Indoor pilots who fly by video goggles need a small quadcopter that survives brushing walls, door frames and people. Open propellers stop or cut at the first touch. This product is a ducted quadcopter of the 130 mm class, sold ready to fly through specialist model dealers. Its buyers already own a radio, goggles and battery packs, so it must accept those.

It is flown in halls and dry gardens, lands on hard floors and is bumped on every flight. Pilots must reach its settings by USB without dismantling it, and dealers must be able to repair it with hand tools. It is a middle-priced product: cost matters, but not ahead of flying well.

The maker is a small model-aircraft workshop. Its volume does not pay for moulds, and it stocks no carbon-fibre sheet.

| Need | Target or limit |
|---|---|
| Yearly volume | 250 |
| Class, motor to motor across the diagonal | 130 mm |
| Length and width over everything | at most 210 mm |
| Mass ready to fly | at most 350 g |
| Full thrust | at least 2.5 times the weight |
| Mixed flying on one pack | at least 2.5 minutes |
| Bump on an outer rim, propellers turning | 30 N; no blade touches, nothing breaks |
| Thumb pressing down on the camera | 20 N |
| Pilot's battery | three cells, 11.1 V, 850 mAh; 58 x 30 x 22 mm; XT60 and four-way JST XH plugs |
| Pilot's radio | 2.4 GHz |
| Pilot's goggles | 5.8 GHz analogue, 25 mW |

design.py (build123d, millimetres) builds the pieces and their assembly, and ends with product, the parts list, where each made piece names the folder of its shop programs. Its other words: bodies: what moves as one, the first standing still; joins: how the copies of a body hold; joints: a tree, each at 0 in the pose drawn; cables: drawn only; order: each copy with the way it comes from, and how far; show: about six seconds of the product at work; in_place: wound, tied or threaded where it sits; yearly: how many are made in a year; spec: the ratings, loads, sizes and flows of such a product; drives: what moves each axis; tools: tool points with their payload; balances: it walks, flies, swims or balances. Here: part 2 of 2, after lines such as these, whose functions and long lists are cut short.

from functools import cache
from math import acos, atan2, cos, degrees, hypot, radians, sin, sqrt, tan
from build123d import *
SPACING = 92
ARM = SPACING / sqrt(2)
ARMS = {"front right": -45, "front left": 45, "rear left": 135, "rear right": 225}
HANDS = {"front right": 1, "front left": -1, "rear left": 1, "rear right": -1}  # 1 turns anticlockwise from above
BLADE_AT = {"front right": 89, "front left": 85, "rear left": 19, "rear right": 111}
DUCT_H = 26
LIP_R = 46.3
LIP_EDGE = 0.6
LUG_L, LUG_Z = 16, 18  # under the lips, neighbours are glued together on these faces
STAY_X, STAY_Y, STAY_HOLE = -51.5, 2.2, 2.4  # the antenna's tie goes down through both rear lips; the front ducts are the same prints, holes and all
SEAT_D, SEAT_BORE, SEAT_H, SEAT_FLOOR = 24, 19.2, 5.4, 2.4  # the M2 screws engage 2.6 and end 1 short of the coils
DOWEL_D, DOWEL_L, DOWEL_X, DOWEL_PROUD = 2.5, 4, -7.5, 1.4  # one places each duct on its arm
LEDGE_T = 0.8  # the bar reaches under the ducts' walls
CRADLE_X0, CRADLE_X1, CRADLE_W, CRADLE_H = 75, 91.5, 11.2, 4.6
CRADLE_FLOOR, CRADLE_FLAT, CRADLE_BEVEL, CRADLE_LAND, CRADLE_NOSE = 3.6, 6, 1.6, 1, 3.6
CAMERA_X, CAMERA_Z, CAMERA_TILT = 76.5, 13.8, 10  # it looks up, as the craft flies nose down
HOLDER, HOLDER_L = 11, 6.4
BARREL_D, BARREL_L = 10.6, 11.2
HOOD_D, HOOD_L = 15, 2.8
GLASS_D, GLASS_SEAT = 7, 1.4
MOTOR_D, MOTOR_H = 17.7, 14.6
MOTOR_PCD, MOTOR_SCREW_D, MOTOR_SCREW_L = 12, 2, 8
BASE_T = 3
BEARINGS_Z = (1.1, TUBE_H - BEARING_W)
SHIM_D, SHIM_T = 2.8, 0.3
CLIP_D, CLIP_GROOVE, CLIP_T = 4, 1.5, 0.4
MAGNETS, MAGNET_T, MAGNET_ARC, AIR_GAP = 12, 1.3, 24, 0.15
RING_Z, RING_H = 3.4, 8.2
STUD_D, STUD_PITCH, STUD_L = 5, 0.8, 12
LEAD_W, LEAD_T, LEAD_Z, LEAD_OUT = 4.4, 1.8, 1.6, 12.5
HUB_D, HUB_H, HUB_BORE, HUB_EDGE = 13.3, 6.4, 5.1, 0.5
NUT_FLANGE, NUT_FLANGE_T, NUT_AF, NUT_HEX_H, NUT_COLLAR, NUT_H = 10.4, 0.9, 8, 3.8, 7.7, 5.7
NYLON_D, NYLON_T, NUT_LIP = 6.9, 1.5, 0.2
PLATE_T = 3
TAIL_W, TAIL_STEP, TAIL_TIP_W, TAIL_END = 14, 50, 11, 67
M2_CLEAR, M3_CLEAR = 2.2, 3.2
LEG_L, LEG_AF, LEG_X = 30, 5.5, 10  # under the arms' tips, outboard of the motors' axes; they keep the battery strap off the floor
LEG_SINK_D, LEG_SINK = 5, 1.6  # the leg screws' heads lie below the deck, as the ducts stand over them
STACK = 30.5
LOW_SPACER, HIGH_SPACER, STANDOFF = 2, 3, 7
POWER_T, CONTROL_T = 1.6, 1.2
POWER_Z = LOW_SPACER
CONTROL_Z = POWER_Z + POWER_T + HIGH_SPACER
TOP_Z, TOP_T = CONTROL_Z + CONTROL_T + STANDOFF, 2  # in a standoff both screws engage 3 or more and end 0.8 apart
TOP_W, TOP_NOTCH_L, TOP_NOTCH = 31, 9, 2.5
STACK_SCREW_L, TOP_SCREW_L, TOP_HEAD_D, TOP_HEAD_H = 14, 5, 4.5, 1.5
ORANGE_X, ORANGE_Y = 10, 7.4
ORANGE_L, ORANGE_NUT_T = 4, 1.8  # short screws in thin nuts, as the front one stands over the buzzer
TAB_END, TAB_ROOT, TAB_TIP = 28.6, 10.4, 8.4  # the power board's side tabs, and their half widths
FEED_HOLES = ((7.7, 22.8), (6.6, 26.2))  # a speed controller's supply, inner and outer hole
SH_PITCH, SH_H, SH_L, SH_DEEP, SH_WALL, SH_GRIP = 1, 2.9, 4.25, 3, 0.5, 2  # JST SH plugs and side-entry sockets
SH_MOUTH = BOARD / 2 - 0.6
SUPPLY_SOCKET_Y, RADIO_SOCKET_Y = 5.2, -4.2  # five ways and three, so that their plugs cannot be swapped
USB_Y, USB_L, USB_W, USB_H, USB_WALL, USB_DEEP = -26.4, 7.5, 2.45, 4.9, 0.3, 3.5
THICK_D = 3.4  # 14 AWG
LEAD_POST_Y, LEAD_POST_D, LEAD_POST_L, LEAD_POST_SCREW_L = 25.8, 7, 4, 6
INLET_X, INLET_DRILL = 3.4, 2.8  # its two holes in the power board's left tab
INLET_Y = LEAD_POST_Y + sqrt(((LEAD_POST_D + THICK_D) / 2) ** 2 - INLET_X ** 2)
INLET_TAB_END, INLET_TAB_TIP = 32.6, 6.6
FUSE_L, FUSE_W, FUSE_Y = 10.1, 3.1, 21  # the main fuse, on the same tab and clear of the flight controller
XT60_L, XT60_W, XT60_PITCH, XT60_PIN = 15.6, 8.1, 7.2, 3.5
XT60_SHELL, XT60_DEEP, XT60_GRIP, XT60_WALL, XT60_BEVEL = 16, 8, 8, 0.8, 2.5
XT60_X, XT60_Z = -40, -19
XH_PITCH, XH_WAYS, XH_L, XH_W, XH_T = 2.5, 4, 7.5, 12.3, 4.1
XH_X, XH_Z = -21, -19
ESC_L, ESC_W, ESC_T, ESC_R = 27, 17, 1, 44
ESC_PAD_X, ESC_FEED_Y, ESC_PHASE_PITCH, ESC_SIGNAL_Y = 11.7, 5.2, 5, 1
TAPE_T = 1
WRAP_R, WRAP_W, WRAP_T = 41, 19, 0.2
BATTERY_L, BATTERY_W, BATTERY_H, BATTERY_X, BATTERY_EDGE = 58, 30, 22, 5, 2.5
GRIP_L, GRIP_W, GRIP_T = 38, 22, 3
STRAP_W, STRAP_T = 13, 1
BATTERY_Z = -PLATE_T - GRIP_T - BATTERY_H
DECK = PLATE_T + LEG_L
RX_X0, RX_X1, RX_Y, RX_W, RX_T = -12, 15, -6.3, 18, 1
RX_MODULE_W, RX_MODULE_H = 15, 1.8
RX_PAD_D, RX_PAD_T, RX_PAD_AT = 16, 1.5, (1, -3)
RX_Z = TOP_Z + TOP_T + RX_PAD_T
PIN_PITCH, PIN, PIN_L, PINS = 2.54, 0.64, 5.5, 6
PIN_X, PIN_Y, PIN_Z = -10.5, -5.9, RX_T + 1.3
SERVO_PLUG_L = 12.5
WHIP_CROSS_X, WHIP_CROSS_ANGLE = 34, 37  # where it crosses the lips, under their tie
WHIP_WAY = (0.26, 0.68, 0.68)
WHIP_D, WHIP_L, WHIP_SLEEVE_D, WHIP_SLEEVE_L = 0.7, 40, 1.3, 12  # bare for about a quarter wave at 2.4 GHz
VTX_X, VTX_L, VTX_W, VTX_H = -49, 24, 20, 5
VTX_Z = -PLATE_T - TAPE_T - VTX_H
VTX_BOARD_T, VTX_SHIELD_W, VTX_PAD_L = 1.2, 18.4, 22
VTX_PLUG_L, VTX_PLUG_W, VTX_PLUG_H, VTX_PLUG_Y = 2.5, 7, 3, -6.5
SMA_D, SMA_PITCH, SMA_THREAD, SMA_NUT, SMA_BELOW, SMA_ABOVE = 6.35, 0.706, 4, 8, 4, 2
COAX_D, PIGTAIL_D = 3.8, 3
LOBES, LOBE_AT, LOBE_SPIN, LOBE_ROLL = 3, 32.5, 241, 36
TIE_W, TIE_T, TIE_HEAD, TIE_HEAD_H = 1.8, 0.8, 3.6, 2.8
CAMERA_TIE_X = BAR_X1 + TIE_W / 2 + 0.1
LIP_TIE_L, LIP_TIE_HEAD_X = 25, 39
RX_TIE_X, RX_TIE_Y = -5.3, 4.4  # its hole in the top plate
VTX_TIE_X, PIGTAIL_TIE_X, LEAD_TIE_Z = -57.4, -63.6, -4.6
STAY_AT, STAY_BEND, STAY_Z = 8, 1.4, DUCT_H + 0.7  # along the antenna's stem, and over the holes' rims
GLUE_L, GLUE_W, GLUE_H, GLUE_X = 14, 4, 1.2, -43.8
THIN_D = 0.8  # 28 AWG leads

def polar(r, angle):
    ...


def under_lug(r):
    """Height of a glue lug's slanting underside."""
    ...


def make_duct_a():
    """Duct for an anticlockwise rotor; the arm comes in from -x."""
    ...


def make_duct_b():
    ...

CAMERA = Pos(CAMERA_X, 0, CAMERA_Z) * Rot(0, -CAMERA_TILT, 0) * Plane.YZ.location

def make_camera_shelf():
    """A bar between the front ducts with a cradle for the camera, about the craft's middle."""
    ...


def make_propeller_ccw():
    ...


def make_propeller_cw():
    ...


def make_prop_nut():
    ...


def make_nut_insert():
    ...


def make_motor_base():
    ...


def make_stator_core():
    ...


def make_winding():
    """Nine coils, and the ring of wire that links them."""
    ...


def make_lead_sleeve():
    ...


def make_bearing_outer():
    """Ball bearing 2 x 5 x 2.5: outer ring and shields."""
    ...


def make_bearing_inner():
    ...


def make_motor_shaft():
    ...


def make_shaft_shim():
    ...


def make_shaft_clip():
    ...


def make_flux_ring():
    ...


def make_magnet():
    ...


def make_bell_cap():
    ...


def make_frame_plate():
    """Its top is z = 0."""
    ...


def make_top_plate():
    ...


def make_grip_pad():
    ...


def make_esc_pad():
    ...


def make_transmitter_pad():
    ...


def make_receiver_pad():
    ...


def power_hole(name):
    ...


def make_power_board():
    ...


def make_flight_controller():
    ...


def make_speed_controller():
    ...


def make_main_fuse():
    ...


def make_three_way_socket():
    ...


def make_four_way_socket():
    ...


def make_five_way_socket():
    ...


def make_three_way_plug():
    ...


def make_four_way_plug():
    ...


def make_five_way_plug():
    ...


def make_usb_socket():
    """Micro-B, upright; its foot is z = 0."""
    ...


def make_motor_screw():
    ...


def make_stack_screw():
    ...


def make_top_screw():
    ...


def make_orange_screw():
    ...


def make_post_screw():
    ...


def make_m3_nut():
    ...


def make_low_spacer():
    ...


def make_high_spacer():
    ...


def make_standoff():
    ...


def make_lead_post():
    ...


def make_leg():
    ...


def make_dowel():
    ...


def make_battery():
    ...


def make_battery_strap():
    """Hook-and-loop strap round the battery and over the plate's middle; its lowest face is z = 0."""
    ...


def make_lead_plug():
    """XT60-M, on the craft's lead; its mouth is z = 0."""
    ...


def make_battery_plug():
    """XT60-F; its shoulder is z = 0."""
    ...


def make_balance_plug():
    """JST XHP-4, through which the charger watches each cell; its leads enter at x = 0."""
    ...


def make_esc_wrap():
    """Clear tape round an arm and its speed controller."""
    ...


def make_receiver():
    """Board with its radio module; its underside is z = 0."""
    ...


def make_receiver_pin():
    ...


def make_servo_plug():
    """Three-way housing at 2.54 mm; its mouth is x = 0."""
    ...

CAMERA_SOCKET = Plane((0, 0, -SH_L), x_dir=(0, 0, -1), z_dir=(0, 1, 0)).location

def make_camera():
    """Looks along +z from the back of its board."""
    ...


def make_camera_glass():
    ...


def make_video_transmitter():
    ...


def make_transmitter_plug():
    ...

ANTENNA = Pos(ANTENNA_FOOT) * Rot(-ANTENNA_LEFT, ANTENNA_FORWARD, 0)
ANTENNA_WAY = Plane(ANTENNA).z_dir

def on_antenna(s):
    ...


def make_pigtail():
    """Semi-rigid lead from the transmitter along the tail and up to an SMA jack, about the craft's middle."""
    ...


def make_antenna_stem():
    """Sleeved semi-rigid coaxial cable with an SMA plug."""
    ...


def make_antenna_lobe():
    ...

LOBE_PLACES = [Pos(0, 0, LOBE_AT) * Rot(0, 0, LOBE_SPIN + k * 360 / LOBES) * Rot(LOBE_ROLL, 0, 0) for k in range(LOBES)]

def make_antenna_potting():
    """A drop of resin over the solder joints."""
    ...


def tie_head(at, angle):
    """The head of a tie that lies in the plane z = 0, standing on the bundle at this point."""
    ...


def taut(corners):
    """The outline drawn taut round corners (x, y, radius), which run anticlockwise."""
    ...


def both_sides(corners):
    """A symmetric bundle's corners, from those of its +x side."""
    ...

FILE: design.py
def make_tie(corners, head_at, head_angle):
    bundle = taut(corners)
    with BuildPart() as tie:
        with BuildSketch():
            add(bundle)
            offset(amount=TIE_T)
            add(bundle, mode=Mode.SUBTRACT)
        extrude(amount=TIE_W / 2, both=True)
        add(tie_head(head_at, head_angle))
    return tie.part


def make_camera_tie():
    """Upright round the cradle and the tilted barrel, on which its front edge bears."""
    half, head = CRADLE_W / 2, 50
    z = CAMERA_Z + (CAMERA_TIE_X + TIE_W / 2 - CAMERA_X) * tan(radians(CAMERA_TILT))
    r = BARREL_D / 2 / cos(radians(CAMERA_TILT))
    return make_tie(both_sides([(half - CRADLE_BEVEL, -LEDGE_T, 0), (half, CRADLE_BEVEL, 0), (half, CRADLE_H, 0), (0, z, r)]), Vector(0, z) + Vector(polar(r, head)), head)


def make_lip_tie():
    """Round the front lips and their lugs; its rear end rides over the aerial."""
    middle, low, r = SPACING / 2, under_lug(SPACING / 2 - TIE_W / 2), 1.5
    front, aerial = (middle + LIP_TIE_L / 2 - r, DUCT_H - r, r), [(WHIP_CROSS_X + side * r, DUCT_H + WHIP_SLEEVE_D - r, r) for side in (1, -1)]
    slope = atan2(WHIP_SLEEVE_D, front[0] - aerial[0][0])
    head_z = DUCT_H + (front[0] - LIP_TIE_HEAD_X) * tan(slope)
    return make_tie([(middle - LUG_L / 2, low + r, r), (middle + LUG_L / 2, low + r, r), front, *aerial], (LIP_TIE_HEAD_X, head_z), 90 - degrees(slope))


def make_receiver_tie():
    """Through the top plate, over the receiver, and round the camera's leads at its right side."""
    left = RX_TIE_Y - sqrt(M3_CLEAR ** 2 - TIE_W ** 2) / 2
    right, top = RX_Y - RX_W / 2 - THIN_D - 0.1, RX_Z + RX_T + RX_MODULE_H
    corners = [(-TOP_W / 2, TOP_Z, 0), (left, TOP_Z, 0), (left, RX_Z + RX_T, 0), (RX_Y + RX_MODULE_W / 2, top, 0), (right + THIN_D / 2, top - THIN_D / 2, THIN_D / 2), (right, TOP_Z + TOP_T, 0)]
    return make_tie(corners, (right, RX_Z + RX_T), 180)


def make_transmitter_tie():
    board = VTX_Z + VTX_H
    return make_tie(both_sides([(VTX_SHIELD_W / 2, VTX_Z, 0), (VTX_W / 2, board - VTX_BOARD_T, 0), (VTX_W / 2, board, 0), (TAIL_TIP_W / 2, 0, 0)]), (0, VTX_Z), -90)


def make_pigtail_tie():
    return make_tie(both_sides([(0, -PLATE_T - PIGTAIL_D / 2, PIGTAIL_D / 2), (TAIL_TIP_W / 2, -PLATE_T, 0), (TAIL_TIP_W / 2, 0, 0)]), (0, 0), 90)


def make_lead_tie():
    return make_tie(both_sides([(0, LEAD_POST_Y, LEAD_POST_D / 2), (INLET_X, INLET_Y, THICK_D / 2)]), (0, INLET_Y + THICK_D / 2), 90)


def strap_section(at, way, across):
    with BuildSketch(Plane(at, x_dir=across, z_dir=way)) as section:
        Rectangle(TIE_W, TIE_T)
    return section.sketch


def make_antenna_tie():
    """Round the stem, along the rear lips, down through their holes and round the lugs between them, about the craft's middle."""
    wrap, r = Plane(ANTENNA * Pos(0, 0, STAY_AT)), (COAX_D + TIE_T) / 2
    forward, left, down = Vector(1, 0, 0), Vector(0, 1, 0), Vector(0, 0, -1)
    web = STAY_Y - sqrt(STAY_HOLE ** 2 - TIE_W ** 2) / 2
    low = under_lug(hypot(STAY_X + TIE_W / 2 + SPACING / 2, SPACING / 2 - web))
    with BuildPart() as tie:
        for side in (1, -1):
            start, rim = wrap.origin + wrap.y_dir * side * r, Vector(STAY_X - STAY_BEND, side * STAY_Y, STAY_Z)
            ends = strap_section(start, wrap.x_dir, wrap.z_dir), strap_section(rim, forward, left)
            loft([ends[0], strap_section((start + rim) / 2, forward, left + (wrap.z_dir - forward * wrap.z_dir.X)), ends[1]])
            revolve(ends[1], Axis(rim + down * STAY_BEND, left), 90)
            top, foot = rim + (forward + down) * STAY_BEND, Vector(STAY_X, side * (web + TIE_T / 2), low)
            loft([strap_section(top, down, left), strap_section((STAY_X, side * STAY_Y, (top.Z + low) / 2), down, left + forward), strap_section(foot, down, forward)])
        revolve(strap_section(foot, down, forward), Axis((0, 0, low), forward), 180)
        revolve(ends[0], Axis(wrap.origin, -wrap.z_dir), 180)
        add(wrap.location * tie_head((-COAX_D / 2, 0), 180))
    return tie.part


def make_glue_bead():
    """Epoxy along the rear lips' joint."""
    with BuildPart() as bead:
        with BuildSketch():
            SlotOverall(GLUE_L, GLUE_W)
        extrude(amount=GLUE_H)
        fillet(bead.edges().group_by(Axis.Z)[-1], GLUE_H - 0.2)
    return bead.part


# ---------------------------------------------------------------- places

ON_DECK = Pos(0, 0, DECK)
ON_ARM = {name: ON_DECK * Rot(0, 0, angle) for name, angle in ARMS.items()}
AT_DUCT = {name: place * Pos(ARM, 0) for name, place in ON_ARM.items()}
AT_MOTOR = {name: place * Pos(0, 0, SEAT_FLOOR) for name, place in AT_DUCT.items()}
AT_ROTOR = {name: place * Rot(0, 0, BLADE_AT[name] - ARMS[name]) for name, place in AT_MOTOR.items()}
AT_NUT = {name: place * Pos(0, 0, MOTOR_H + HUB_H) * Rot(0, 0, -14) for name, place in AT_ROTOR.items()}
AT_ESC = {name: place * Pos(ESC_R, 0, -PLATE_T - TAPE_T) * Rot(180, 0, 0) for name, place in ON_ARM.items()}
CCW = [name for name in ARMS if HANDS[name] > 0]
CW = [name for name in ARMS if HANDS[name] < 0]
POSTS = [ON_DECK * Pos(sx * STACK / 2, sy * STACK / 2) * Rot(0, 0, -15 * sx * sy) for sx in (1, -1) for sy in (1, -1)]
SOCKET_Z = CONTROL_Z + CONTROL_T + SH_H / 2
SUPPLY_SOCKET, RADIO_SOCKET = (ON_DECK * Pos(-SH_MOUTH, y, SOCKET_Z) * Rot(0, 0, 180) for y in (SUPPLY_SOCKET_Y, RADIO_SOCKET_Y))
SIDE_SOCKETS = [ON_DECK * Pos(0, side * SH_MOUTH, SOCKET_Z) * Rot(0, 0, side * 90) for side in (1, -1)]
AT_XT60 = ON_DECK * Plane((XT60_X, INLET_Y, XT60_Z), x_dir=(0, -1, 0), z_dir=(1, 0, 0)).location
AT_CAMERA = ON_DECK * CAMERA
XH_Y = -(BATTERY_W + XH_T) / 2
FLIP = Rot(180, 0, 0)
FORWARD = Plane.YZ.location
SERVO_MOUTH, SERVO_Y = RX_X0 - PIN_PITCH / 2, PIN_Y + 1.5 * PIN_PITCH

if __name__ == "__main__":
    duct_a, duct_b = make_duct_a(), make_duct_b()
    propeller_ccw, propeller_cw = make_propeller_ccw(), make_propeller_cw()
    base, core, winding, sleeve = make_motor_base(), make_stator_core(), make_winding(), make_lead_sleeve()
    outer, inner, shaft, shim, clip = make_bearing_outer(), make_bearing_inner(), make_motor_shaft(), make_shaft_shim(), make_shaft_clip()
    flux_ring, magnet, cap, nut, insert = make_flux_ring(), make_magnet(), make_bell_cap(), make_prop_nut(), make_nut_insert()
    motor_screw, stack_screw, top_screw, orange_screw, m3_nut = make_motor_screw(), make_stack_screw(), make_top_screw(), make_orange_screw(), make_m3_nut()
    low_spacer, high_spacer, standoff, leg = make_low_spacer(), make_high_spacer(), make_standoff(), make_leg()
    side_socket, small_plug, side_plug, dowel = make_four_way_socket(), make_three_way_plug(), make_four_way_plug(), make_dowel()
    esc, esc_pad, wrap, pin, lobe = make_speed_controller(), make_esc_pad(), make_esc_wrap(), make_receiver_pin(), make_antenna_lobe()
    assembly = Compound(children=[
        ON_DECK * make_frame_plate(),  # Frame plate-1
        *[AT_DUCT[a] * Pos(DOWEL_X, 0, DOWEL_PROUD - DOWEL_L) * dowel for a in ARMS],  # Dowel
        ON_DECK * Pos(0, LEAD_POST_Y) * make_post_screw(),  # Post screw-1
        ON_DECK * Pos(0, LEAD_POST_Y, -PLATE_T - LEAD_POST_L) * make_lead_post(),  # Lead post-1
        *[AT_DUCT[a] * Pos(LEG_X, 0, -LEG_SINK) * top_screw for a in ARMS],  # Leg screw
        *[AT_DUCT[a] * Pos(LEG_X, 0, -PLATE_T - LEG_L) * leg for a in ARMS],  # Leg
        ON_DECK * Pos(0, 0, LEAD_TIE_Z) * make_lead_tie(),  # Lead tie-1
        *[AT_DUCT[a] * duct_a for a in CCW],  # Duct A
        *[AT_DUCT[a] * duct_b for a in CW],  # Duct B
        ON_DECK * make_camera_shelf(),  # Camera shelf-1
        *[AT_MOTOR[a] * base for a in ARMS],  # Motor base
        *[AT_MOTOR[a] * core for a in ARMS],  # Stator core
        *[AT_MOTOR[a] * winding for a in ARMS],  # Winding
        *[AT_MOTOR[a] * sleeve for a in ARMS],  # Lead sleeve
        *[AT_MOTOR[a] * Pos(0, 0, z) * outer for a in ARMS for z in BEARINGS_Z],  # Bearing outer ring
        *[AT_ROTOR[a] * Pos(0, 0, z) * inner for a in ARMS for z in BEARINGS_Z],  # Bearing inner ring
        *[AT_ROTOR[a] * shaft for a in ARMS],  # Motor shaft
        *[AT_ROTOR[a] * Pos(0, 0, BEARINGS_Z[0] - SHIM_T) * shim for a in ARMS],  # Shaft shim
        *[AT_ROTOR[a] * Pos(0, 0, BEARINGS_Z[0] - SHIM_T - CLIP_T) * clip for a in ARMS],  # Shaft clip
        *[AT_ROTOR[a] * Pos(0, 0, RING_Z) * flux_ring for a in ARMS],  # Flux ring
        *[AT_ROTOR[a] * Rot(0, 0, k * 360 / MAGNETS) * magnet for a in ARMS for k in range(MAGNETS)],  # Magnet
        *[AT_ROTOR[a] * cap for a in CCW],  # Bell cap
        *[AT_ROTOR[a] * cap for a in CW],  # Left-hand bell cap
        *[AT_ROTOR[a] * Pos(0, 0, MOTOR_H) * propeller_ccw for a in CCW],  # Propeller CCW
        *[AT_ROTOR[a] * Pos(0, 0, MOTOR_H) * propeller_cw for a in CW],  # Propeller CW
        *[AT_NUT[a] * nut for a in CCW],  # Prop nut
        *[AT_NUT[a] * nut for a in CW],  # Left-hand prop nut
        *[AT_NUT[a] * Pos(0, 0, NUT_H - NYLON_T) * insert for a in ARMS],  # Nut insert
        *[AT_DUCT[a] * Pos(*polar(MOTOR_PCD / 2, 45 + 90 * k), -PLATE_T) * FLIP * motor_screw for a in ARMS for k in range(4)],  # Motor screw
        *[AT_ESC[a] * Pos(0, 0, -TAPE_T) * esc_pad for a in ARMS],  # ESC pad
        *[AT_ESC[a] * esc for a in ARMS],  # Speed controller
        *[ON_ARM[a] * Pos(WRAP_R, 0) * wrap for a in ARMS],  # ESC wrap
        *[post * Pos(0, 0, -PLATE_T) * FLIP * stack_screw for post in POSTS],  # Stack screw
        *[post * low_spacer for post in POSTS],  # Low spacer
        ON_DECK * Pos(0, 0, POWER_Z) * make_power_board(),  # Power board-1
        ON_DECK * Pos(0, FUSE_Y, POWER_Z + POWER_T) * make_main_fuse(),  # Main fuse-1
        *[post * Pos(0, 0, POWER_Z + POWER_T) * high_spacer for post in POSTS],  # High spacer
        ON_DECK * Pos(0, 0, CONTROL_Z) * make_flight_controller(),  # Flight controller-1
        ON_DECK * Pos(0, USB_Y, CONTROL_Z) * Rot(0, 0, 90) * FLIP * make_usb_socket(),  # USB socket-1
        RADIO_SOCKET * make_three_way_socket(),  # Three-way socket-1
        *[place * side_socket for place in SIDE_SOCKETS],  # Four-way socket
        SUPPLY_SOCKET * make_five_way_socket(),  # Five-way socket-1
        *[place * small_plug for place in (RADIO_SOCKET, AT_CAMERA * CAMERA_SOCKET)],  # Three-way plug
        *[place * side_plug for place in SIDE_SOCKETS],  # Four-way plug
        SUPPLY_SOCKET * make_five_way_plug(),  # Five-way plug-1
        *[post * Pos(0, 0, CONTROL_Z + CONTROL_T) * standoff for post in POSTS],  # Standoff
        ON_DECK * Pos(0, 0, TOP_Z) * make_top_plate(),  # Top plate-1
        *[post * Pos(0, 0, TOP_Z + TOP_T) * top_screw for post in POSTS],  # Top screw
        *[ON_DECK * Pos(x, ORANGE_Y, TOP_Z + TOP_T) * Rot(0, 0, 15) * orange_screw for x in (ORANGE_X, -ORANGE_X)],  # Orange screw
        *[ON_DECK * Pos(x, ORANGE_Y, TOP_Z) * FLIP * m3_nut for x in (ORANGE_X, -ORANGE_X)],  # Nylon nut
        ON_DECK * Pos(*RX_PAD_AT, TOP_Z + TOP_T) * make_receiver_pad(),  # Receiver pad-1
        ON_DECK * Pos(0, 0, RX_Z) * make_receiver(),  # Receiver-1
        *[ON_DECK * Pos(0, PIN_Y + (k - (PINS - 1) / 2) * PIN_PITCH, RX_Z) * pin for k in range(PINS)],  # Receiver pin
        ON_DECK * Pos(SERVO_MOUTH, SERVO_Y, RX_Z + PIN_Z) * make_servo_plug(),  # Servo plug-1
        ON_DECK * Pos(RX_TIE_X, 0) * FORWARD * make_receiver_tie(),  # Receiver tie-1
        ON_DECK * Plane.XZ.location * make_lip_tie(),  # Lip tie-1
        AT_CAMERA * make_camera(),  # Camera-1
        AT_CAMERA * Pos(0, 0, BARREL_L + HOOD_L - GLASS_SEAT) * make_camera_glass(),  # Camera glass-1
        ON_DECK * Pos(CAMERA_TIE_X, 0, 0) * FORWARD * make_camera_tie(),  # Camera tie-1
        ON_DECK * Pos(VTX_X, 0, VTX_Z + VTX_H) * make_transmitter_pad(),  # Transmitter pad-1
        ON_DECK * Pos(VTX_X, 0, VTX_Z) * make_video_transmitter(),  # Video transmitter-1
        ON_DECK * Pos(VTX_X + VTX_L / 2, VTX_PLUG_Y, VTX_Z + 2) * make_transmitter_plug(),  # Transmitter plug-1
        ON_DECK * make_pigtail(),  # Pigtail-1
        ON_DECK * Pos(VTX_TIE_X, 0) * FORWARD * make_transmitter_tie(),  # Transmitter tie-1
        ON_DECK * Pos(PIGTAIL_TIE_X, 0) * FORWARD * make_pigtail_tie(),  # Pigtail tie-1
        ON_DECK * ANTENNA * make_antenna_stem(),  # Antenna stem-1
        *[ON_DECK * ANTENNA * place * lobe for place in LOBE_PLACES],  # Antenna lobe
        ON_DECK * ANTENNA * make_antenna_potting(),  # Antenna potting-1
        ON_DECK * make_antenna_tie(),  # Antenna tie-1
        ON_DECK * Pos(GLUE_X, 0, DUCT_H) * make_glue_bead(),  # Glue bead-1
        ON_DECK * Pos(0, 0, -PLATE_T - GRIP_T) * make_grip_pad(),  # Grip pad-1
        ON_DECK * Pos(BATTERY_X, 0, BATTERY_Z) * make_battery(),  # Battery-1
        AT_XT60 * make_battery_plug(),  # Battery plug-1
        AT_XT60 * make_lead_plug(),  # Lead plug-1
        ON_DECK * Pos(XH_X, XH_Y, XH_Z) * make_balance_plug(),  # Balance plug-1
        ON_DECK * Pos(0, 0, BATTERY_Z - STRAP_T) * make_battery_strap(),  # Battery strap-1
    ])


# ---------------------------------------------------------------- wiring

def wire(d, colour, corners, place=ON_DECK):
    """A lead through its corners, each rounded to four diameters or as far as its runs allow."""
    points = [(place * Pos(corner)).position for corner in corners]
    ways = [(b - a).normalized() for a, b in zip(points, points[1:])]
    cuts = [0, *(4 * d * tan(radians(a.get_angle(b)) / 2) for a, b in zip(ways, ways[1:])), 0]
    room = [min(1, (b - a).length / max(p + q, 0.01)) for a, b, p, q in zip(points, points[1:], cuts, cuts[1:])]
    stations = [(points[0], ways[0])]
    for k in range(1, len(points) - 1):
        cut = cuts[k] * min(room[k - 1], room[k])
        stations += [(points[k] - ways[k - 1] * cut, ways[k - 1]), (points[k] + ways[k] * cut, ways[k])]
    stations.append((points[-1], ways[-1]))
    kept = [s for s, t in zip(stations[1:], stations[2:]) if (s[0] - t[0]).length > 0.3 and (s[0] - points[0]).length > 0.3]
    return {"d": d, "finish": f"{colour} rubber", "through": [["frame", [round(v, 2) for v in p], [round(v, 3) for v in way]] for p, way in (stations[0], *kept, stations[-1])]}


ESC_FACE = -PLATE_T - TAPE_T - ESC_T
ESC_INNER, ESC_OUTER = ESC_R - ESC_PAD_X, ESC_R + ESC_PAD_X


def phase_leads(arm, side):
    """The motor's own 24 AWG leads: out of the seat's notch, over the arm's edge and back under it."""
    start, z = ARM - LEAD_OUT, SEAT_FLOOR + LEAD_Z
    return [wire(1.2, "black", [
        (start, side * -1.3 * k, z), (start - 6 - 1.4 * k, side * -1.3 * k, z), (start - 8 - 1.4 * k, side * 14, z - 1.2), (start - 6 - 1.6 * k, side * 14, ESC_FACE - 4.5),
        (ESC_OUTER - 6 - 0.6 * k, side * (2 - ESC_PHASE_PITCH * k), ESC_FACE - 4.5), (ESC_OUTER, side * -ESC_PHASE_PITCH * k, ESC_FACE - 0.6)], ON_ARM[arm]) for k in (-1, 0, 1)]


def esc_leads(arm):
    """20 AWG supply pair into the power board's tab, and the signal pair to the flight controller."""
    sx, sy = (round(v) for v in polar(sqrt(2), ARMS[arm]))
    quarter = lambda corners: [(sx * x, sy * y, z) for x, y, z in corners]
    pad = lambda along, across, z: ((along - across) / sqrt(2), (along + across) / sqrt(2), z)
    low, colours = ESC_FACE - 0.85, ("black", "red")[::sx * sy]
    leads = []
    for (x, y), across, colour, bend in zip(FEED_HOLES, (-ESC_FEED_Y, ESC_FEED_Y), colours, (4, 2.5)):
        leads.append(wire(1.6, colour, quarter([pad(ESC_INNER, across, low), pad(ESC_INNER - bend, across, low), (x - 0.6, y, low - 1.5), (x, y, POWER_Z)])))
    for k, across, colour in ((1, sx * sy * ESC_SIGNAL_Y, "light grey"), (0, -sx * sy * ESC_SIGNAL_Y, "black")):
        pin = (k + 0.5) * SH_PITCH
        x, y = (4.6 + 0.8 * k, INLET_TAB_END + 1.2) if sy > 0 else (6 + 0.8 * k, TAB_END + 1.4)  # up past the boards' tabs, clear of the USB plug
        leads.append(wire(0.6, colour, quarter([
            pad(ESC_INNER, across, ESC_FACE - 0.3), pad(ESC_INNER - 3.5, across, ESC_FACE - 0.3), (15, 21, -10.5 - 0.8 * k), (x, y, -10.5 - 0.8 * k), (x, y, SOCKET_Z),
            (pin, 24, SOCKET_Z), (pin, SH_MOUTH + SH_GRIP, SOCKET_Z)])))
    return leads


def battery_leads():
    """14 AWG from the pack's rear end to the XT60 and on into the power board; 22 AWG from its cells to the balance plug."""
    end, tail, nose, loop = BATTERY_X - BATTERY_L / 2, XT60_X - XT60_GRIP, XT60_X + XT60_SHELL, 12
    leads = []
    for colour, pole in (("red", 1), ("black", -1)):
        y, turn = INLET_Y - pole * XT60_PITCH / 2, tail - loop + (pole - 1) * THICK_D
        leads.append(wire(THICK_D, colour, [(end, pole * THICK_D, XT60_Z), (turn, pole * THICK_D, XT60_Z), (turn, y, XT60_Z), (tail, y, XT60_Z)]))
        leads.append(wire(THICK_D, colour, [(nose, y, XT60_Z), (nose + 3, y, XT60_Z), (pole * INLET_X, INLET_Y, XT60_Z), (pole * INLET_X, INLET_Y, POWER_Z)]))
    for k, colour in enumerate(("red", "blue", "yellow", "black")):
        z = XH_Z + (k - (XH_WAYS - 1) / 2) * XH_PITCH
        leads.append(wire(1.3, colour, [(end, -7, z), (end - 5.5, -7, z), (end - 5.5, XH_Y, z), (XH_X, XH_Y, z)]))
    return leads


def stack_leads():
    """28 AWG, each with a plug at its far end: five volts to the flight controller, the receiver's lead, and the video link's supply and signal."""
    back, board = -SH_MOUTH - SH_GRIP, POWER_Z + POWER_T
    leads = []
    for k, name, colour in ((-2, "battery sense", "orange"), (0, "ground", "black"), (2, "five volts", "red")):
        x, y = power_hole(name)
        leads.append(wire(THIN_D, colour, [(x, y, board), (x, SUPPLY_SOCKET_Y + k * SH_PITCH, SOCKET_Z), (back, SUPPLY_SOCKET_Y + k * SH_PITCH, SOCKET_Z)]))
    tail, high = SERVO_MOUTH - SERVO_PLUG_L, RX_Z + PIN_Z
    for k, colour in ((1, "black"), (0, "red"), (-1, "yellow")):
        y = SERVO_Y + k * PIN_PITCH
        leads.append(wire(THIN_D, colour, [(tail, y, high), (tail - 4, y, high), (tail - 4, RADIO_SOCKET_Y + k * SH_PITCH, SOCKET_Z), (back, RADIO_SOCKET_Y + k * SH_PITCH, SOCKET_Z)]))
    mouth, low, arch = VTX_X + VTX_L / 2 + VTX_PLUG_L, VTX_Z + 2, board + 3.2
    for k, name, colour in ((1, "transmitter ground", "black"), (0, "transmitter supply", "red")):
        x, y = power_hole(name)
        out, pin = mouth + 4, VTX_PLUG_Y + 1 + k
        leads.append(wire(THIN_D, colour, [(mouth, pin, low), (out, pin, low), (out, 1.2 * k - 2, -PLATE_T - 0.4), (out, y / 2, arch), (x, y, arch), (x, y, board)]))
    starts = {colour: [(x, y, board), (x, y, board + 1.6)] for colour, (x, y) in (("black", power_hole("camera ground")), ("red", power_hole("camera supply")))}
    starts["yellow"] = [(mouth, VTX_PLUG_Y - 1, low), (mouth + 7, VTX_PLUG_Y - 1, low), (mouth + 7.5, -1.4, low + 1.5), (mouth + 7.5, -1.4, 3)]
    for k, (colour, start) in enumerate(starts.items()):
        z, side = RX_Z + 0.7 + 0.85 * k, RX_Y - RX_W / 2 - 0.5
        plug = [tuple((CAMERA * CAMERA_SOCKET * Pos(SH_GRIP + s, (1 - k) * SH_PITCH)).position) for s in (6, 0)]
        leads.append(wire(THIN_D, colour, [
            *start, (back - 2 - k, -9.5, 10), (back - 0.4 - k, -12.2 + 0.3 * k, z - 0.3), (-12, side, z), (RX_X1 + 1.8, side, z), (30, k - 1, CAMERA_Z), *plug]))
    return leads


def receiver_aerial():
    """Coaxial lead up over the front lips and under their tie; beyond its sleeve the bare core stands as a whip."""
    across = lambda s: Vector(WHIP_CROSS_X, 0, DUCT_H + WHIP_SLEEVE_D / 2) + Vector(polar(s, WHIP_CROSS_ANGLE))
    along = lambda s: tuple(across(5.5) + Vector(WHIP_WAY).normalized() * s)
    y, z = RX_Y + 0.5, RX_Z + RX_T + 0.7
    return [wire(WHIP_SLEEVE_D, "grey", [(13.5, y, z), (16.5, y, z), (19.5, -2.5, DUCT_H + 2), tuple(across(-5)), along(0), along(WHIP_SLEEVE_L)]),
            wire(WHIP_D, "#a8aa90", [along(WHIP_SLEEVE_L), along(WHIP_L)])]


def copies(name, count):
    return [f"{name}-{k + 1}" for k in range(count)]


def handed(arm, ccw, cw):
    return f"{ccw}-{CCW.index(arm) + 1}" if arm in CCW else f"{cw}-{CW.index(arm) + 1}"


def copies_on(arm, each):
    return [f"{name}-{list(ARMS).index(arm) * n + j + 1}" for name, n in each.items() for j in range(n)]


def stator_parts(arm):
    return copies_on(arm, {"Motor base": 1, "Stator core": 1, "Winding": 1, "Lead sleeve": 1, "Bearing outer ring": 2})


def bell_parts(arm):
    return [handed(arm, "Bell cap", "Left-hand bell cap"), *copies_on(arm, {"Flux ring": 1, "Magnet": MAGNETS, "Motor shaft": 1, "Bearing inner ring": 2, "Shaft shim": 1, "Shaft clip": 1})]


def nut_parts(arm):
    return [handed(arm, "Prop nut", "Left-hand prop nut"), *copies_on(arm, {"Nut insert": 1})]


def thread(male, d, pitch, z0, z1, at=(0, 0), **hand):
    return {"male": male, "d": d, "pitch": pitch, "from": [*at, z0], "to": [*at, z1], **hand}


def bought(name, material, finish, grams, **more):
    return {"bought": name, "material": material, "finish": finish, "grams": grams, **more}


MOTOR = "brushless outrunner motor 1306, 4000 KV, 12.6 V 12 A, M5 stud, threads handed in pairs"
NUT = "flanged nylon-insert propeller nut M5, aluminium, threads handed in pairs"
PROPELLER = "three-blade propeller 3 inch, bullnose, 5 mm bore, polycarbonate"
RECEIVER = "2.4 GHz six-channel radio receiver, 5 V 0.2 W, with aerial"
BOARD_CAMERA = "FPV board camera 600 TVL, 5 V 0.4 W, with JST SH socket"
TRANSMITTER = "5.8 GHz video transmitter 25 mW, 7 to 24 V 1 W, with SMA pigtail"
PACK = "lithium polymer pack 3S 11.1 V 850 mAh 75C, with XT60-F and JST XH balance plug"
TIE = "cable tie 1.8 x 100, nylon, 45 N"
LONG_TIE = "cable tie 1.8 x 150, nylon, 45 N"
YELLOW = "#c8f000 plastic"
BOARD_SOCKETS = ["Three-way socket-1", *copies("Four-way socket", 2), "Five-way socket-1", "USB socket-1"]
ABOVE, BELOW = [0, 0, 1], [0, 0, -1]

product = {
    "name": "Ducted FPV quadcopter",
    "yearly": 250,
    "pieces": {
        "Frame plate": {"folder": "frame_plate", "material": "phenolic laminate", "finish": "#202124 plastic"},
        "Top plate": {"folder": "top_plate", "material": "phenolic laminate", "finish": "#202124 plastic"},
        "Duct A": {"folder": "duct_a", "material": "PETG", "finish": YELLOW},
        "Duct B": {"folder": "duct_b", "material": "PETG", "finish": YELLOW},
        "Camera shelf": {"folder": "camera_shelf", "material": "PETG", "finish": YELLOW},
        "Power board": {"folder": "power_board", "material": "FR4", "finish": "black plastic"},
        "Flight controller": {"folder": "flight_controller", "material": "FR4", "finish": "black plastic"},
        "Speed controller": {"folder": "speed_controller", "material": "FR4", "finish": "black plastic"},
        "Antenna lobe": {"folder": "antenna_lobe", "material": "copper", "finish": "#1f5fb4 paint"},
        "Grip pad": {"folder": "grip_pad", "material": "rubber", "finish": "black rubber"},
        "ESC pad": {"folder": "esc_pad", "material": "foam", "finish": "black foam"},
        "Transmitter pad": {"folder": "transmitter_pad", "material": "foam", "finish": "black foam"},
        "Receiver pad": {"folder": "receiver_pad", "material": "foam", "finish": "white foam"},
        "Propeller CCW": bought(f"{PROPELLER}, anticlockwise", "PC", "#e6ea10 plastic", 1.9),
        "Propeller CW": bought(f"{PROPELLER}, clockwise", "PC", "#e6ea10 plastic", 1.9),
        "Motor base": bought(MOTOR, "aluminium 7075", "#c01838 paint", 1.6, threads=[thread(False, MOTOR_SCREW_D, 0.4, 0, BASE_T, polar(MOTOR_PCD / 2, 45 + 90 * k)) for k in range(4)]),
        "Stator core": bought(MOTOR, "electrical steel", "#2f7d55 paint", 2.4),
        "Winding": bought(MOTOR, "copper", "copper", 1.5),
        "Lead sleeve": bought(MOTOR, "rubber", "black rubber", 0.1),
        "Bearing outer ring": bought(MOTOR, "bearing steel 100Cr6", "steel", 0.14),
        "Bearing inner ring": bought(MOTOR, "bearing steel 100Cr6", "steel", 0.06),
        "Motor shaft": bought(MOTOR, "stainless steel 420", "steel", 0.47),
        "Shaft shim": bought(MOTOR, "brass", "brass", 0.01),
        "Shaft clip": bought(MOTOR, "spring steel", "blackened steel", 0.02),
        "Flux ring": bought(MOTOR, "mild steel S235", "black paint", 2.6),
        "Magnet": bought(MOTOR, "neodymium", "nickel", 0.15),
        "Bell cap": bought(MOTOR, "aluminium 7075", "black anodised", 1.7, threads=[thread(True, STUD_D, STUD_PITCH, MOTOR_H, MOTOR_H + STUD_L)]),
        "Left-hand bell cap": bought(MOTOR, "aluminium 7075", "black anodised", 1.7, threads=[thread(True, STUD_D, STUD_PITCH, MOTOR_H, MOTOR_H + STUD_L, left=True)]),
        "Left-hand prop nut": bought(NUT, "aluminium 7075", "#c81e32 paint", 0.55, threads=[thread(False, STUD_D, STUD_PITCH, 0, NUT_H - NYLON_T, left=True)]),
        "Prop nut": bought(NUT, "aluminium 7075", "#c81e32 paint", 0.55, threads=[thread(False, STUD_D, STUD_PITCH, 0, NUT_H - NYLON_T)]),
        "Nut insert": bought(NUT, "PA6", "#c9c4d2 plastic", 0.02),
        # The steel screws go in with threadlocker, which is not listed as a piece
        "Motor screw": {"bought": f"ISO4762 M2x{MOTOR_SCREW_L}", "finish": "blackened steel"},
        "Stack screw": {"bought": f"ISO7380 M3x{STACK_SCREW_L}", "finish": "blackened steel"},
        "Dowel": {"bought": f"ISO2338 {DOWEL_D}x{DOWEL_L}", "finish": "steel"},
        "Top screw": bought("small low-head socket screw M3x5", "steel", "blackened steel", 0.4, threads=[thread(True, 3, 0.5, 0, -TOP_SCREW_L)]),
        # The orange screws fill the top plate's two spare holes and carry nothing
        "Orange screw": bought("nylon hexagon head screw M3x4", "PA6", "#f0a818 plastic", 0.1, threads=[thread(True, 3, 0.5, 0, -ORANGE_L)]),
        "Nylon nut": bought("nylon thin hexagon nut M3", "PA6", "black plastic", 0.05, threads=[thread(False, 3, 0.5, 0, ORANGE_NUT_T)]),
        "Post screw": bought("nylon hexagon head screw M3x6", "PA6", "black plastic", 0.1, threads=[thread(True, 3, 0.5, 0, -LEAD_POST_SCREW_L)]),
        "Lead post": bought("round standoff M3 x 4, 7 across, female-female, nylon", "PA6", "black plastic", 0.15, threads=[thread(False, 3, 0.5, 0, LEAD_POST_L)]),

        # The low spacers are threaded, and so keep the stack screws in the frame
        "Low spacer": bought("hexagon spacer M3 x 2, 4.5 across flats, threaded, nylon", "PA6", "black plastic", 0.03, threads=[thread(False, 3, 0.5, 0, LOW_SPACER)]),
        "High spacer": bought("nylon spacer 3.2 x 5 x 3", "PA6", "black plastic", 0.04),
        "Standoff": bought("hexagon standoff M3 x 7, 4.5 across flats, female-female, aluminium", "aluminium 6061-T6", "black anodised", 0.25, threads=[thread(False, 3, 0.5, 0, STANDOFF)]),
        "ESC wrap": bought("clear adhesive tape, 19 mm", "PET", "clear", 0.2, flexible=True),
        "Leg": bought("hexagon standoff M3 x 30, 5.5 across flats, female-female, nylon", "PA6", "black plastic", 0.65, threads=[thread(False, 3, 0.5, 0, LEG_L)]),
        "Leg screw": bought("small low-head socket screw M3x5", "steel", "blackened steel", 0.4, threads=[thread(True, 3, 0.5, 0, -TOP_SCREW_L)]),
        "Main fuse": bought("surface-mount fuse 40 A, slow, 10.1 x 3.1 x 3.1", "FR4", "white plastic", 0.3),
        "Lead plug": bought("XT60-M cable connector, 30 A, 60 A in bursts", "PA6", "#e8b800 plastic", 3.3),
        "Three-way socket": bought("JST SM03B-SRSS-TB board connector, 1 A", "PA6", "#e8e0c8 plastic", 0.08),
        "Four-way socket": bought("JST SM04B-SRSS-TB board connector, 1 A", "PA6", "#e8e0c8 plastic", 0.1),
        "Five-way socket": bought("JST SM05B-SRSS-TB board connector, 1 A", "PA6", "#e8e0c8 plastic", 0.12),
        "USB socket": bought("micro-USB B socket, upright, Molex 105133", "stainless steel 304", "steel", 0.25),
        "Three-way plug": bought("JST SHR-03V-S cable connector, 1 A", "PA6", "white plastic", 0.04),
        "Four-way plug": bought("JST SHR-04V-S cable connector, 1 A", "PA6", "white plastic", 0.05),
        "Five-way plug": bought("JST SHR-05V-S cable connector, 1 A", "PA6", "white plastic", 0.06),
        "Battery": bought(PACK, "lithium polymer", "#17181a plastic", 72),
        "Battery plug": bought(PACK, "PA6", "#e8b800 plastic", 3.4),
        "Balance plug": bought(PACK, "PA6", "white plastic", 0.4),
        "Battery strap": bought("hook-and-loop strap 13 x 150", "fabric", "black fabric", 1.5, flexible=True),
        "Receiver": bought(RECEIVER, "FR4", "#1b2420 plastic", 2.8),
        "Receiver pin": bought(RECEIVER, "brass", "gold", 0.03),
        "Servo plug": bought("servo plug, 3 way, 2.54 mm", "PA6", "black plastic", 0.3),
        "Camera": bought(BOARD_CAMERA, "ABS", "#1c1c1e plastic", 3.6),
        "Camera glass": bought(BOARD_CAMERA, "glass", "#0a0c14 plastic", 0.1),
        "Video transmitter": bought(TRANSMITTER, "FR4", "#77725a paint", 4.5),
        "Transmitter plug": bought(TRANSMITTER, "PA6", "white plastic", 0.2),
        "Pigtail": bought(TRANSMITTER, "copper", "black plastic", 3, threads=[{"male": True, "d": SMA_D, "pitch": SMA_PITCH, "from": list(on_antenna(-SMA_BELOW)), "to": list(on_antenna(SMA_THREAD - SMA_BELOW))}]),
        "Antenna stem": bought("RG402 semi-rigid coaxial cable, sleeved, with SMA plug", "copper", "#262826 plastic", 3.2, threads=[thread(False, SMA_D, SMA_PITCH, -SMA_BELOW, SMA_THREAD - SMA_BELOW)]),
        "Antenna potting": bought("blue potting resin", "resin", "#1f5fb4 plastic", 0.5),
        "Glue bead": bought("five-minute epoxy resin", "resin", "#e8d418 plastic", 0.05),
        "Camera tie": bought(TIE, "PA6", "black plastic", 0.12, flexible=True),
        "Lip tie": bought(TIE, "PA6", "black plastic", 0.12, flexible=True),
        "Antenna tie": bought(LONG_TIE, "PA6", "black plastic", 0.15, flexible=True),
        **{f"{what} tie": bought(TIE, "PA6", "black plastic", 0.12, flexible=True) for what in ("Receiver", "Transmitter", "Pigtail", "Lead")},
    },
    "bodies": {
        "frame": ["Frame plate-1"],
        **{f"{arm} rotor": [*bell_parts(arm), handed(arm, "Propeller CCW", "Propeller CW"), *nut_parts(arm)] for arm in ARMS},
    },
    "joins": [
        *[[dowel, "Frame plate-1", "press"] for dowel in copies("Dowel", 4)],
        *[[screw, "Frame plate-1", "glue"] for screw in copies("Leg screw", 4)],  # so that they do not turn under the ducts when a leg is changed
        ["Main fuse-1", "Power board-1", "solder"],
        *[[a, b, "glue"] for a in copies("Duct A", 2) for b in copies("Duct B", 2)],
        ["Camera shelf-1", "Duct A-1", "glue"], ["Camera shelf-1", "Duct B-1", "glue"],
        *[[f"ESC pad-{k}", other, "glue"] for k in range(1, 5) for other in ("Frame plate-1", f"Speed controller-{k}")],
        *[[wrap, "Frame plate-1", "glue"] for wrap in copies("ESC wrap", 4)],
        ["Battery plug-1", "Lead plug-1", "press"],
        *[[socket, "Flight controller-1", "solder"] for socket in BOARD_SOCKETS],
        *[[f"{ways} plug-{k}", f"{ways} socket-{k}", "press"] for ways, k in (("Three-way", 1), ("Four-way", 1), ("Four-way", 2), ("Five-way", 1))],
        ["Three-way plug-2", "Camera-1", "press"],
        ["Lead tie-1", "Lead post-1", "tie"],
        ["Receiver pad-1", "Top plate-1", "glue"], ["Receiver pad-1", "Receiver-1", "glue"],
        *[["Servo plug-1", f"Receiver pin-{k}", "press"] for k in (4, 5, 6)],
        ["Receiver tie-1", "Receiver-1", "tie"], ["Receiver tie-1", "Top plate-1", "tie"],
        ["Lip tie-1", "Duct A-1", "tie"], ["Lip tie-1", "Duct B-1", "tie"],
        ["Camera glass-1", "Camera-1", "glue"],
        ["Camera tie-1", "Camera-1", "tie"], ["Camera tie-1", "Camera shelf-1", "tie"],
        ["Transmitter pad-1", "Frame plate-1", "glue"], ["Transmitter pad-1", "Video transmitter-1", "glue"],
        *[[tie, held, "tie"] for tie, part in (("Transmitter tie-1", "Video transmitter-1"), ("Pigtail tie-1", "Pigtail-1")) for held in (part, "Frame plate-1")],
        # A lobe's upper end is soldered to the coaxial cable's core, its lower end to the shield; the cable is one solid
        *[[lobe, "Antenna stem-1", "solder"] for lobe in copies("Antenna lobe", LOBES)],
        ["Antenna potting-1", "Antenna stem-1", "glue"],
        *[["Antenna tie-1", held, "tie"] for held in ("Antenna stem-1", "Duct A-2", "Duct B-2")],
        ["Glue bead-1", "Duct A-2", "glue"], ["Glue bead-1", "Duct B-2", "glue"],
        ["Grip pad-1", "Frame plate-1", "glue"], ["Battery strap-1", "Battery-1", "tie"],
    ],
    "joints": [{"name": arm, "type": "hinge", "on": "frame", "moves": f"{arm} rotor", "at": list(AT_MOTOR[arm].position), "axis": [0, 0, HANDS[arm]]} for arm in ARMS],
    # 2.4 mN m/A. Hover takes 9 mN m at 16,600 rpm. At full throttle even a fresh pack sags to 11.1 V (46 A through 33 milliohm): 11.4 A, 26 mN m,
    #   28,600 rpm and 2.6 N, so three times the weight, for bursts of a few seconds. 31,400 rpm comes only in fast flight, which unloads the propeller.
    "drives": [{"joint": arm, "by": [f"Stator core-{k + 1}", f"Flux ring-{k + 1}"], "rated": 0.015, "peak": 0.027, "speed": 31400 * 6, "brake": False} for k, arm in enumerate(ARMS)],
    "tools": [{"on": "Camera-1", "at": list((AT_CAMERA * Pos(0, 0, BARREL_L + HOOD_L)).position), "payload_kg": 0}],
    "balances": True,
    # Battery rail: the 3S pack, 11.1 V, 63 A at most, through 14 AWG and the XT60 to the power board; 46 A at full throttle. Pulling the plug cuts it.
    # A 40 A fuse where the lead enters the power board carries the bursts of 46 A and blows on a short.
    # As on all such craft the pack has no cut-out, which would drop it from the air: the flight controller sounds
    #   its buzzer at 3.5 V a cell, and the charger watches each cell. A 1.1 A resettable fuse on the power board guards the thin supply leads.
    # Each motor: three 24 AWG phases from the speed controller (12 A, 14 in bursts) under its arm, which takes a 20 AWG pair from the power board and
    #   a 30 AWG signal pair from the flight controller. The controller reads back-EMF and brakes electrically: no encoder, no brake.
    # 5 V rail: the power board's converter, 0.3 A of its 2, to the camera and the flight controller, and through that to the receiver by the servo lead.
    #   USB feeds only flight controller and receiver: a diode keeps it from the power board. A TVS array at the socket clamps its data pair and its 5 V.
    # 3.3 V rails: a regulator on the flight controller (processor, gyroscope, accelerometer) and one on each speed controller.
    # Video: the transmitter takes the battery rail through the power board's filter, 0.1 A, and the camera's signal by the yellow lead.
    # Stop: the radio's arming switch, loss of its signal, or a blow above 14 g ends the pulses to all four controllers.
    "cables": [
        *[lead for arm, side in zip(ARMS, (1, 1, 1, -1)) for lead in phase_leads(arm, side)],
        *[lead for arm in ARMS for lead in esc_leads(arm)],
        *battery_leads(),
        *stack_leads(),
        *receiver_aerial(),
    ],
    # The lips overhang the top screws, so the stack goes on before the ducts. Set-up needs only the USB socket. To change a board, take off the
    #   propellers, the sixteen motor screws and the antenna's and lips' ties, unplug the camera, and lift the ring: the motors stay on their leads
    #   and pass between the vanes.
    # The power board comes with all its leads soldered in, the speed controllers on four pairs of them; the phases are soldered outboard of the wraps.
    "order": [
        {"put": ["Frame plate-1"]},
        {"put": copies("Dowel", 4), "from": ABOVE, "travel": 6},
        {"put": ["Post screw-1"], "from": ABOVE, "travel": 12},
        {"put": ["Lead post-1"], "from": BELOW, "travel": 10},
        {"put": copies("Leg screw", 4), "from": ABOVE, "travel": 10},
        {"put": copies("Leg", 4), "from": BELOW, "travel": 10},
        {"put": ["Grip pad-1"], "from": BELOW, "travel": 10},
        *[step for k in range(1, 5) for step in ({"put": [f"Stack screw-{k}"], "from": BELOW, "travel": 20}, {"put": [f"Low spacer-{k}"], "from": ABOVE, "travel": 15})],
        {"group": "power", "steps": [
            {"put": ["Power board-1"]},
            {"put": ["Main fuse-1"], "from": ABOVE, "travel": 5}]},
        {"put": ["@power"], "from": ABOVE, "travel": 15},
        {"put": ["Lead tie-1"], "in_place": "tied"},
        {"put": copies("High spacer", 4), "from": ABOVE, "travel": 15},
        {"group": "control", "steps": [
            {"put": ["Flight controller-1"]},
            {"put": BOARD_SOCKETS[:-1], "from": ABOVE, "travel": 5},
            {"put": ["USB socket-1"], "from": BELOW, "travel": 5}]},
        {"put": ["@control"], "from": ABOVE, "travel": 15},
        {"put": ["Three-way plug-1", "Five-way plug-1"], "from": [-1, 0, 0], "travel": 6},
        *[{"put": [f"Four-way plug-{k}"], "from": [0, side, 0], "travel": 6} for k, side in ((1, 1), (2, -1))],
        {"put": copies("Standoff", 4), "from": ABOVE, "travel": 10},
        {"group": "top", "steps": [
            {"put": ["Top plate-1"]},
            {"put": copies("Orange screw", 2), "from": ABOVE, "travel": 10},
            {"put": copies("Nylon nut", 2), "from": BELOW, "travel": 10}]},
        {"put": ["@top"], "from": ABOVE, "travel": 15},
        {"put": copies("Top screw", 4), "from": ABOVE, "travel": 10},
        {"put": ["Receiver pad-1"], "from": ABOVE, "travel": 10},
        {"put": ["Receiver-1", *copies("Receiver pin", PINS)], "from": ABOVE, "travel": 10},
        {"put": ["Receiver tie-1"], "in_place": "tied"},
        {"put": ["Servo plug-1"], "from": [-1, 0, 0], "travel": 10},
        {"put": copies("ESC pad", 4), "from": BELOW, "travel": 10},
        {"put": copies("Speed controller", 4), "from": BELOW, "travel": 10},
        {"put": copies("ESC wrap", 4), "in_place": "wound"},
        {"put": copies("Duct A", 2), "from": ABOVE, "travel": 35},
        {"put": copies("Duct B", 2), "from": ABOVE, "travel": 35},
        *[step for arm in ARMS for step in (
            {"put": stator_parts(arm) + bell_parts(arm), "from": ABOVE, "travel": 35},
            {"put": copies_on(arm, {"Motor screw": 4}), "from": BELOW, "travel": 12})],
        {"put": ["Camera shelf-1"], "from": [1, 0, 0], "travel": 25},
        {"group": "camera", "steps": [
            {"put": ["Camera-1", "Camera glass-1"]},
            {"put": ["Three-way plug-2"], "from": list(-Plane(CAMERA).z_dir), "travel": 6}]},
        {"put": ["@camera"], "from": list(Plane(CAMERA).y_dir), "travel": 20},
        {"put": ["Camera tie-1"], "in_place": "tied"},
        {"put": ["Lip tie-1"], "in_place": "tied"},
        {"put": ["Transmitter pad-1"], "from": BELOW, "travel": 10},
        {"put": ["Video transmitter-1", "Transmitter plug-1", "Pigtail-1"], "from": BELOW, "travel": 40},
        {"put": ["Transmitter tie-1", "Pigtail tie-1"], "in_place": "tied"},
        {"group": "antenna", "steps": [
            {"put": ["Antenna stem-1"]},
            *[{"put": [f"Antenna lobe-{k + 1}"], "from": list(Plane(ANTENNA * place).x_dir), "travel": 10} for k, place in enumerate(LOBE_PLACES)],
            {"put": ["Antenna potting-1"], "in_place": "poured"}]},
        {"put": ["@antenna"], "from": list(ANTENNA_WAY), "travel": 20},
        {"put": ["Antenna tie-1"], "in_place": "tied"},
        {"put": ["Glue bead-1"], "in_place": "poured"},
        # The propellers go on only after motor directions and failsafe have been tried; the battery is plugged in last
        {"put": copies("Propeller CCW", 2) + copies("Propeller CW", 2), "from": ABOVE, "travel": 20},
        *[{"put": nut_parts(arm), "from": ABOVE, "travel": 12} for arm in ARMS],
        {"put": ["Battery-1", "Battery plug-1", "Balance plug-1"], "from": BELOW, "travel": 25},
        {"put": ["Battery strap-1"], "in_place": "threaded"},  # it is passed through its slots before the stack is built, and closed here
        {"put": ["Lead plug-1"], "from": [1, 0, 0], "travel": 9},  # it hangs on the power board's lead from the start
    ],
    "show": [
        {"move": {arm: 360 for arm in ARMS}, "seconds": 1.5},
        {"move": {arm: 2160 for arm in ARMS}, "seconds": 2.5, "steady": True},
        {"move": {arm: 4320 if arm in CCW else 3240 for arm in ARMS}, "seconds": 2, "steady": True},
    ],
    "spec": {
        "size": [None, SPACING + 2 * LIP_R, None],
        "grams": 305,
        "volts": 11.1,
        "loads": [
            *[{"on": f"Motor base-{k}", "newtons": 3.2, "way": ABOVE} for k in range(1, 5)],
            {"on": "Duct A-1", "newtons": 30, "way": [-1, 0, 0], "at": [SPACING / 2 + LIP_R, -SPACING / 2, DECK + DUCT_H - LIP_EDGE]},  # a bump into a wall, 10 g
            {"on": "Camera shelf-1", "newtons": 20, "way": BELOW, "at": list((AT_CAMERA * Pos(0, -BARREL_D / 2, (HOLDER_L + BARREL_L) / 2)).position)},  # a thumb on the camera
        ],
    },
}
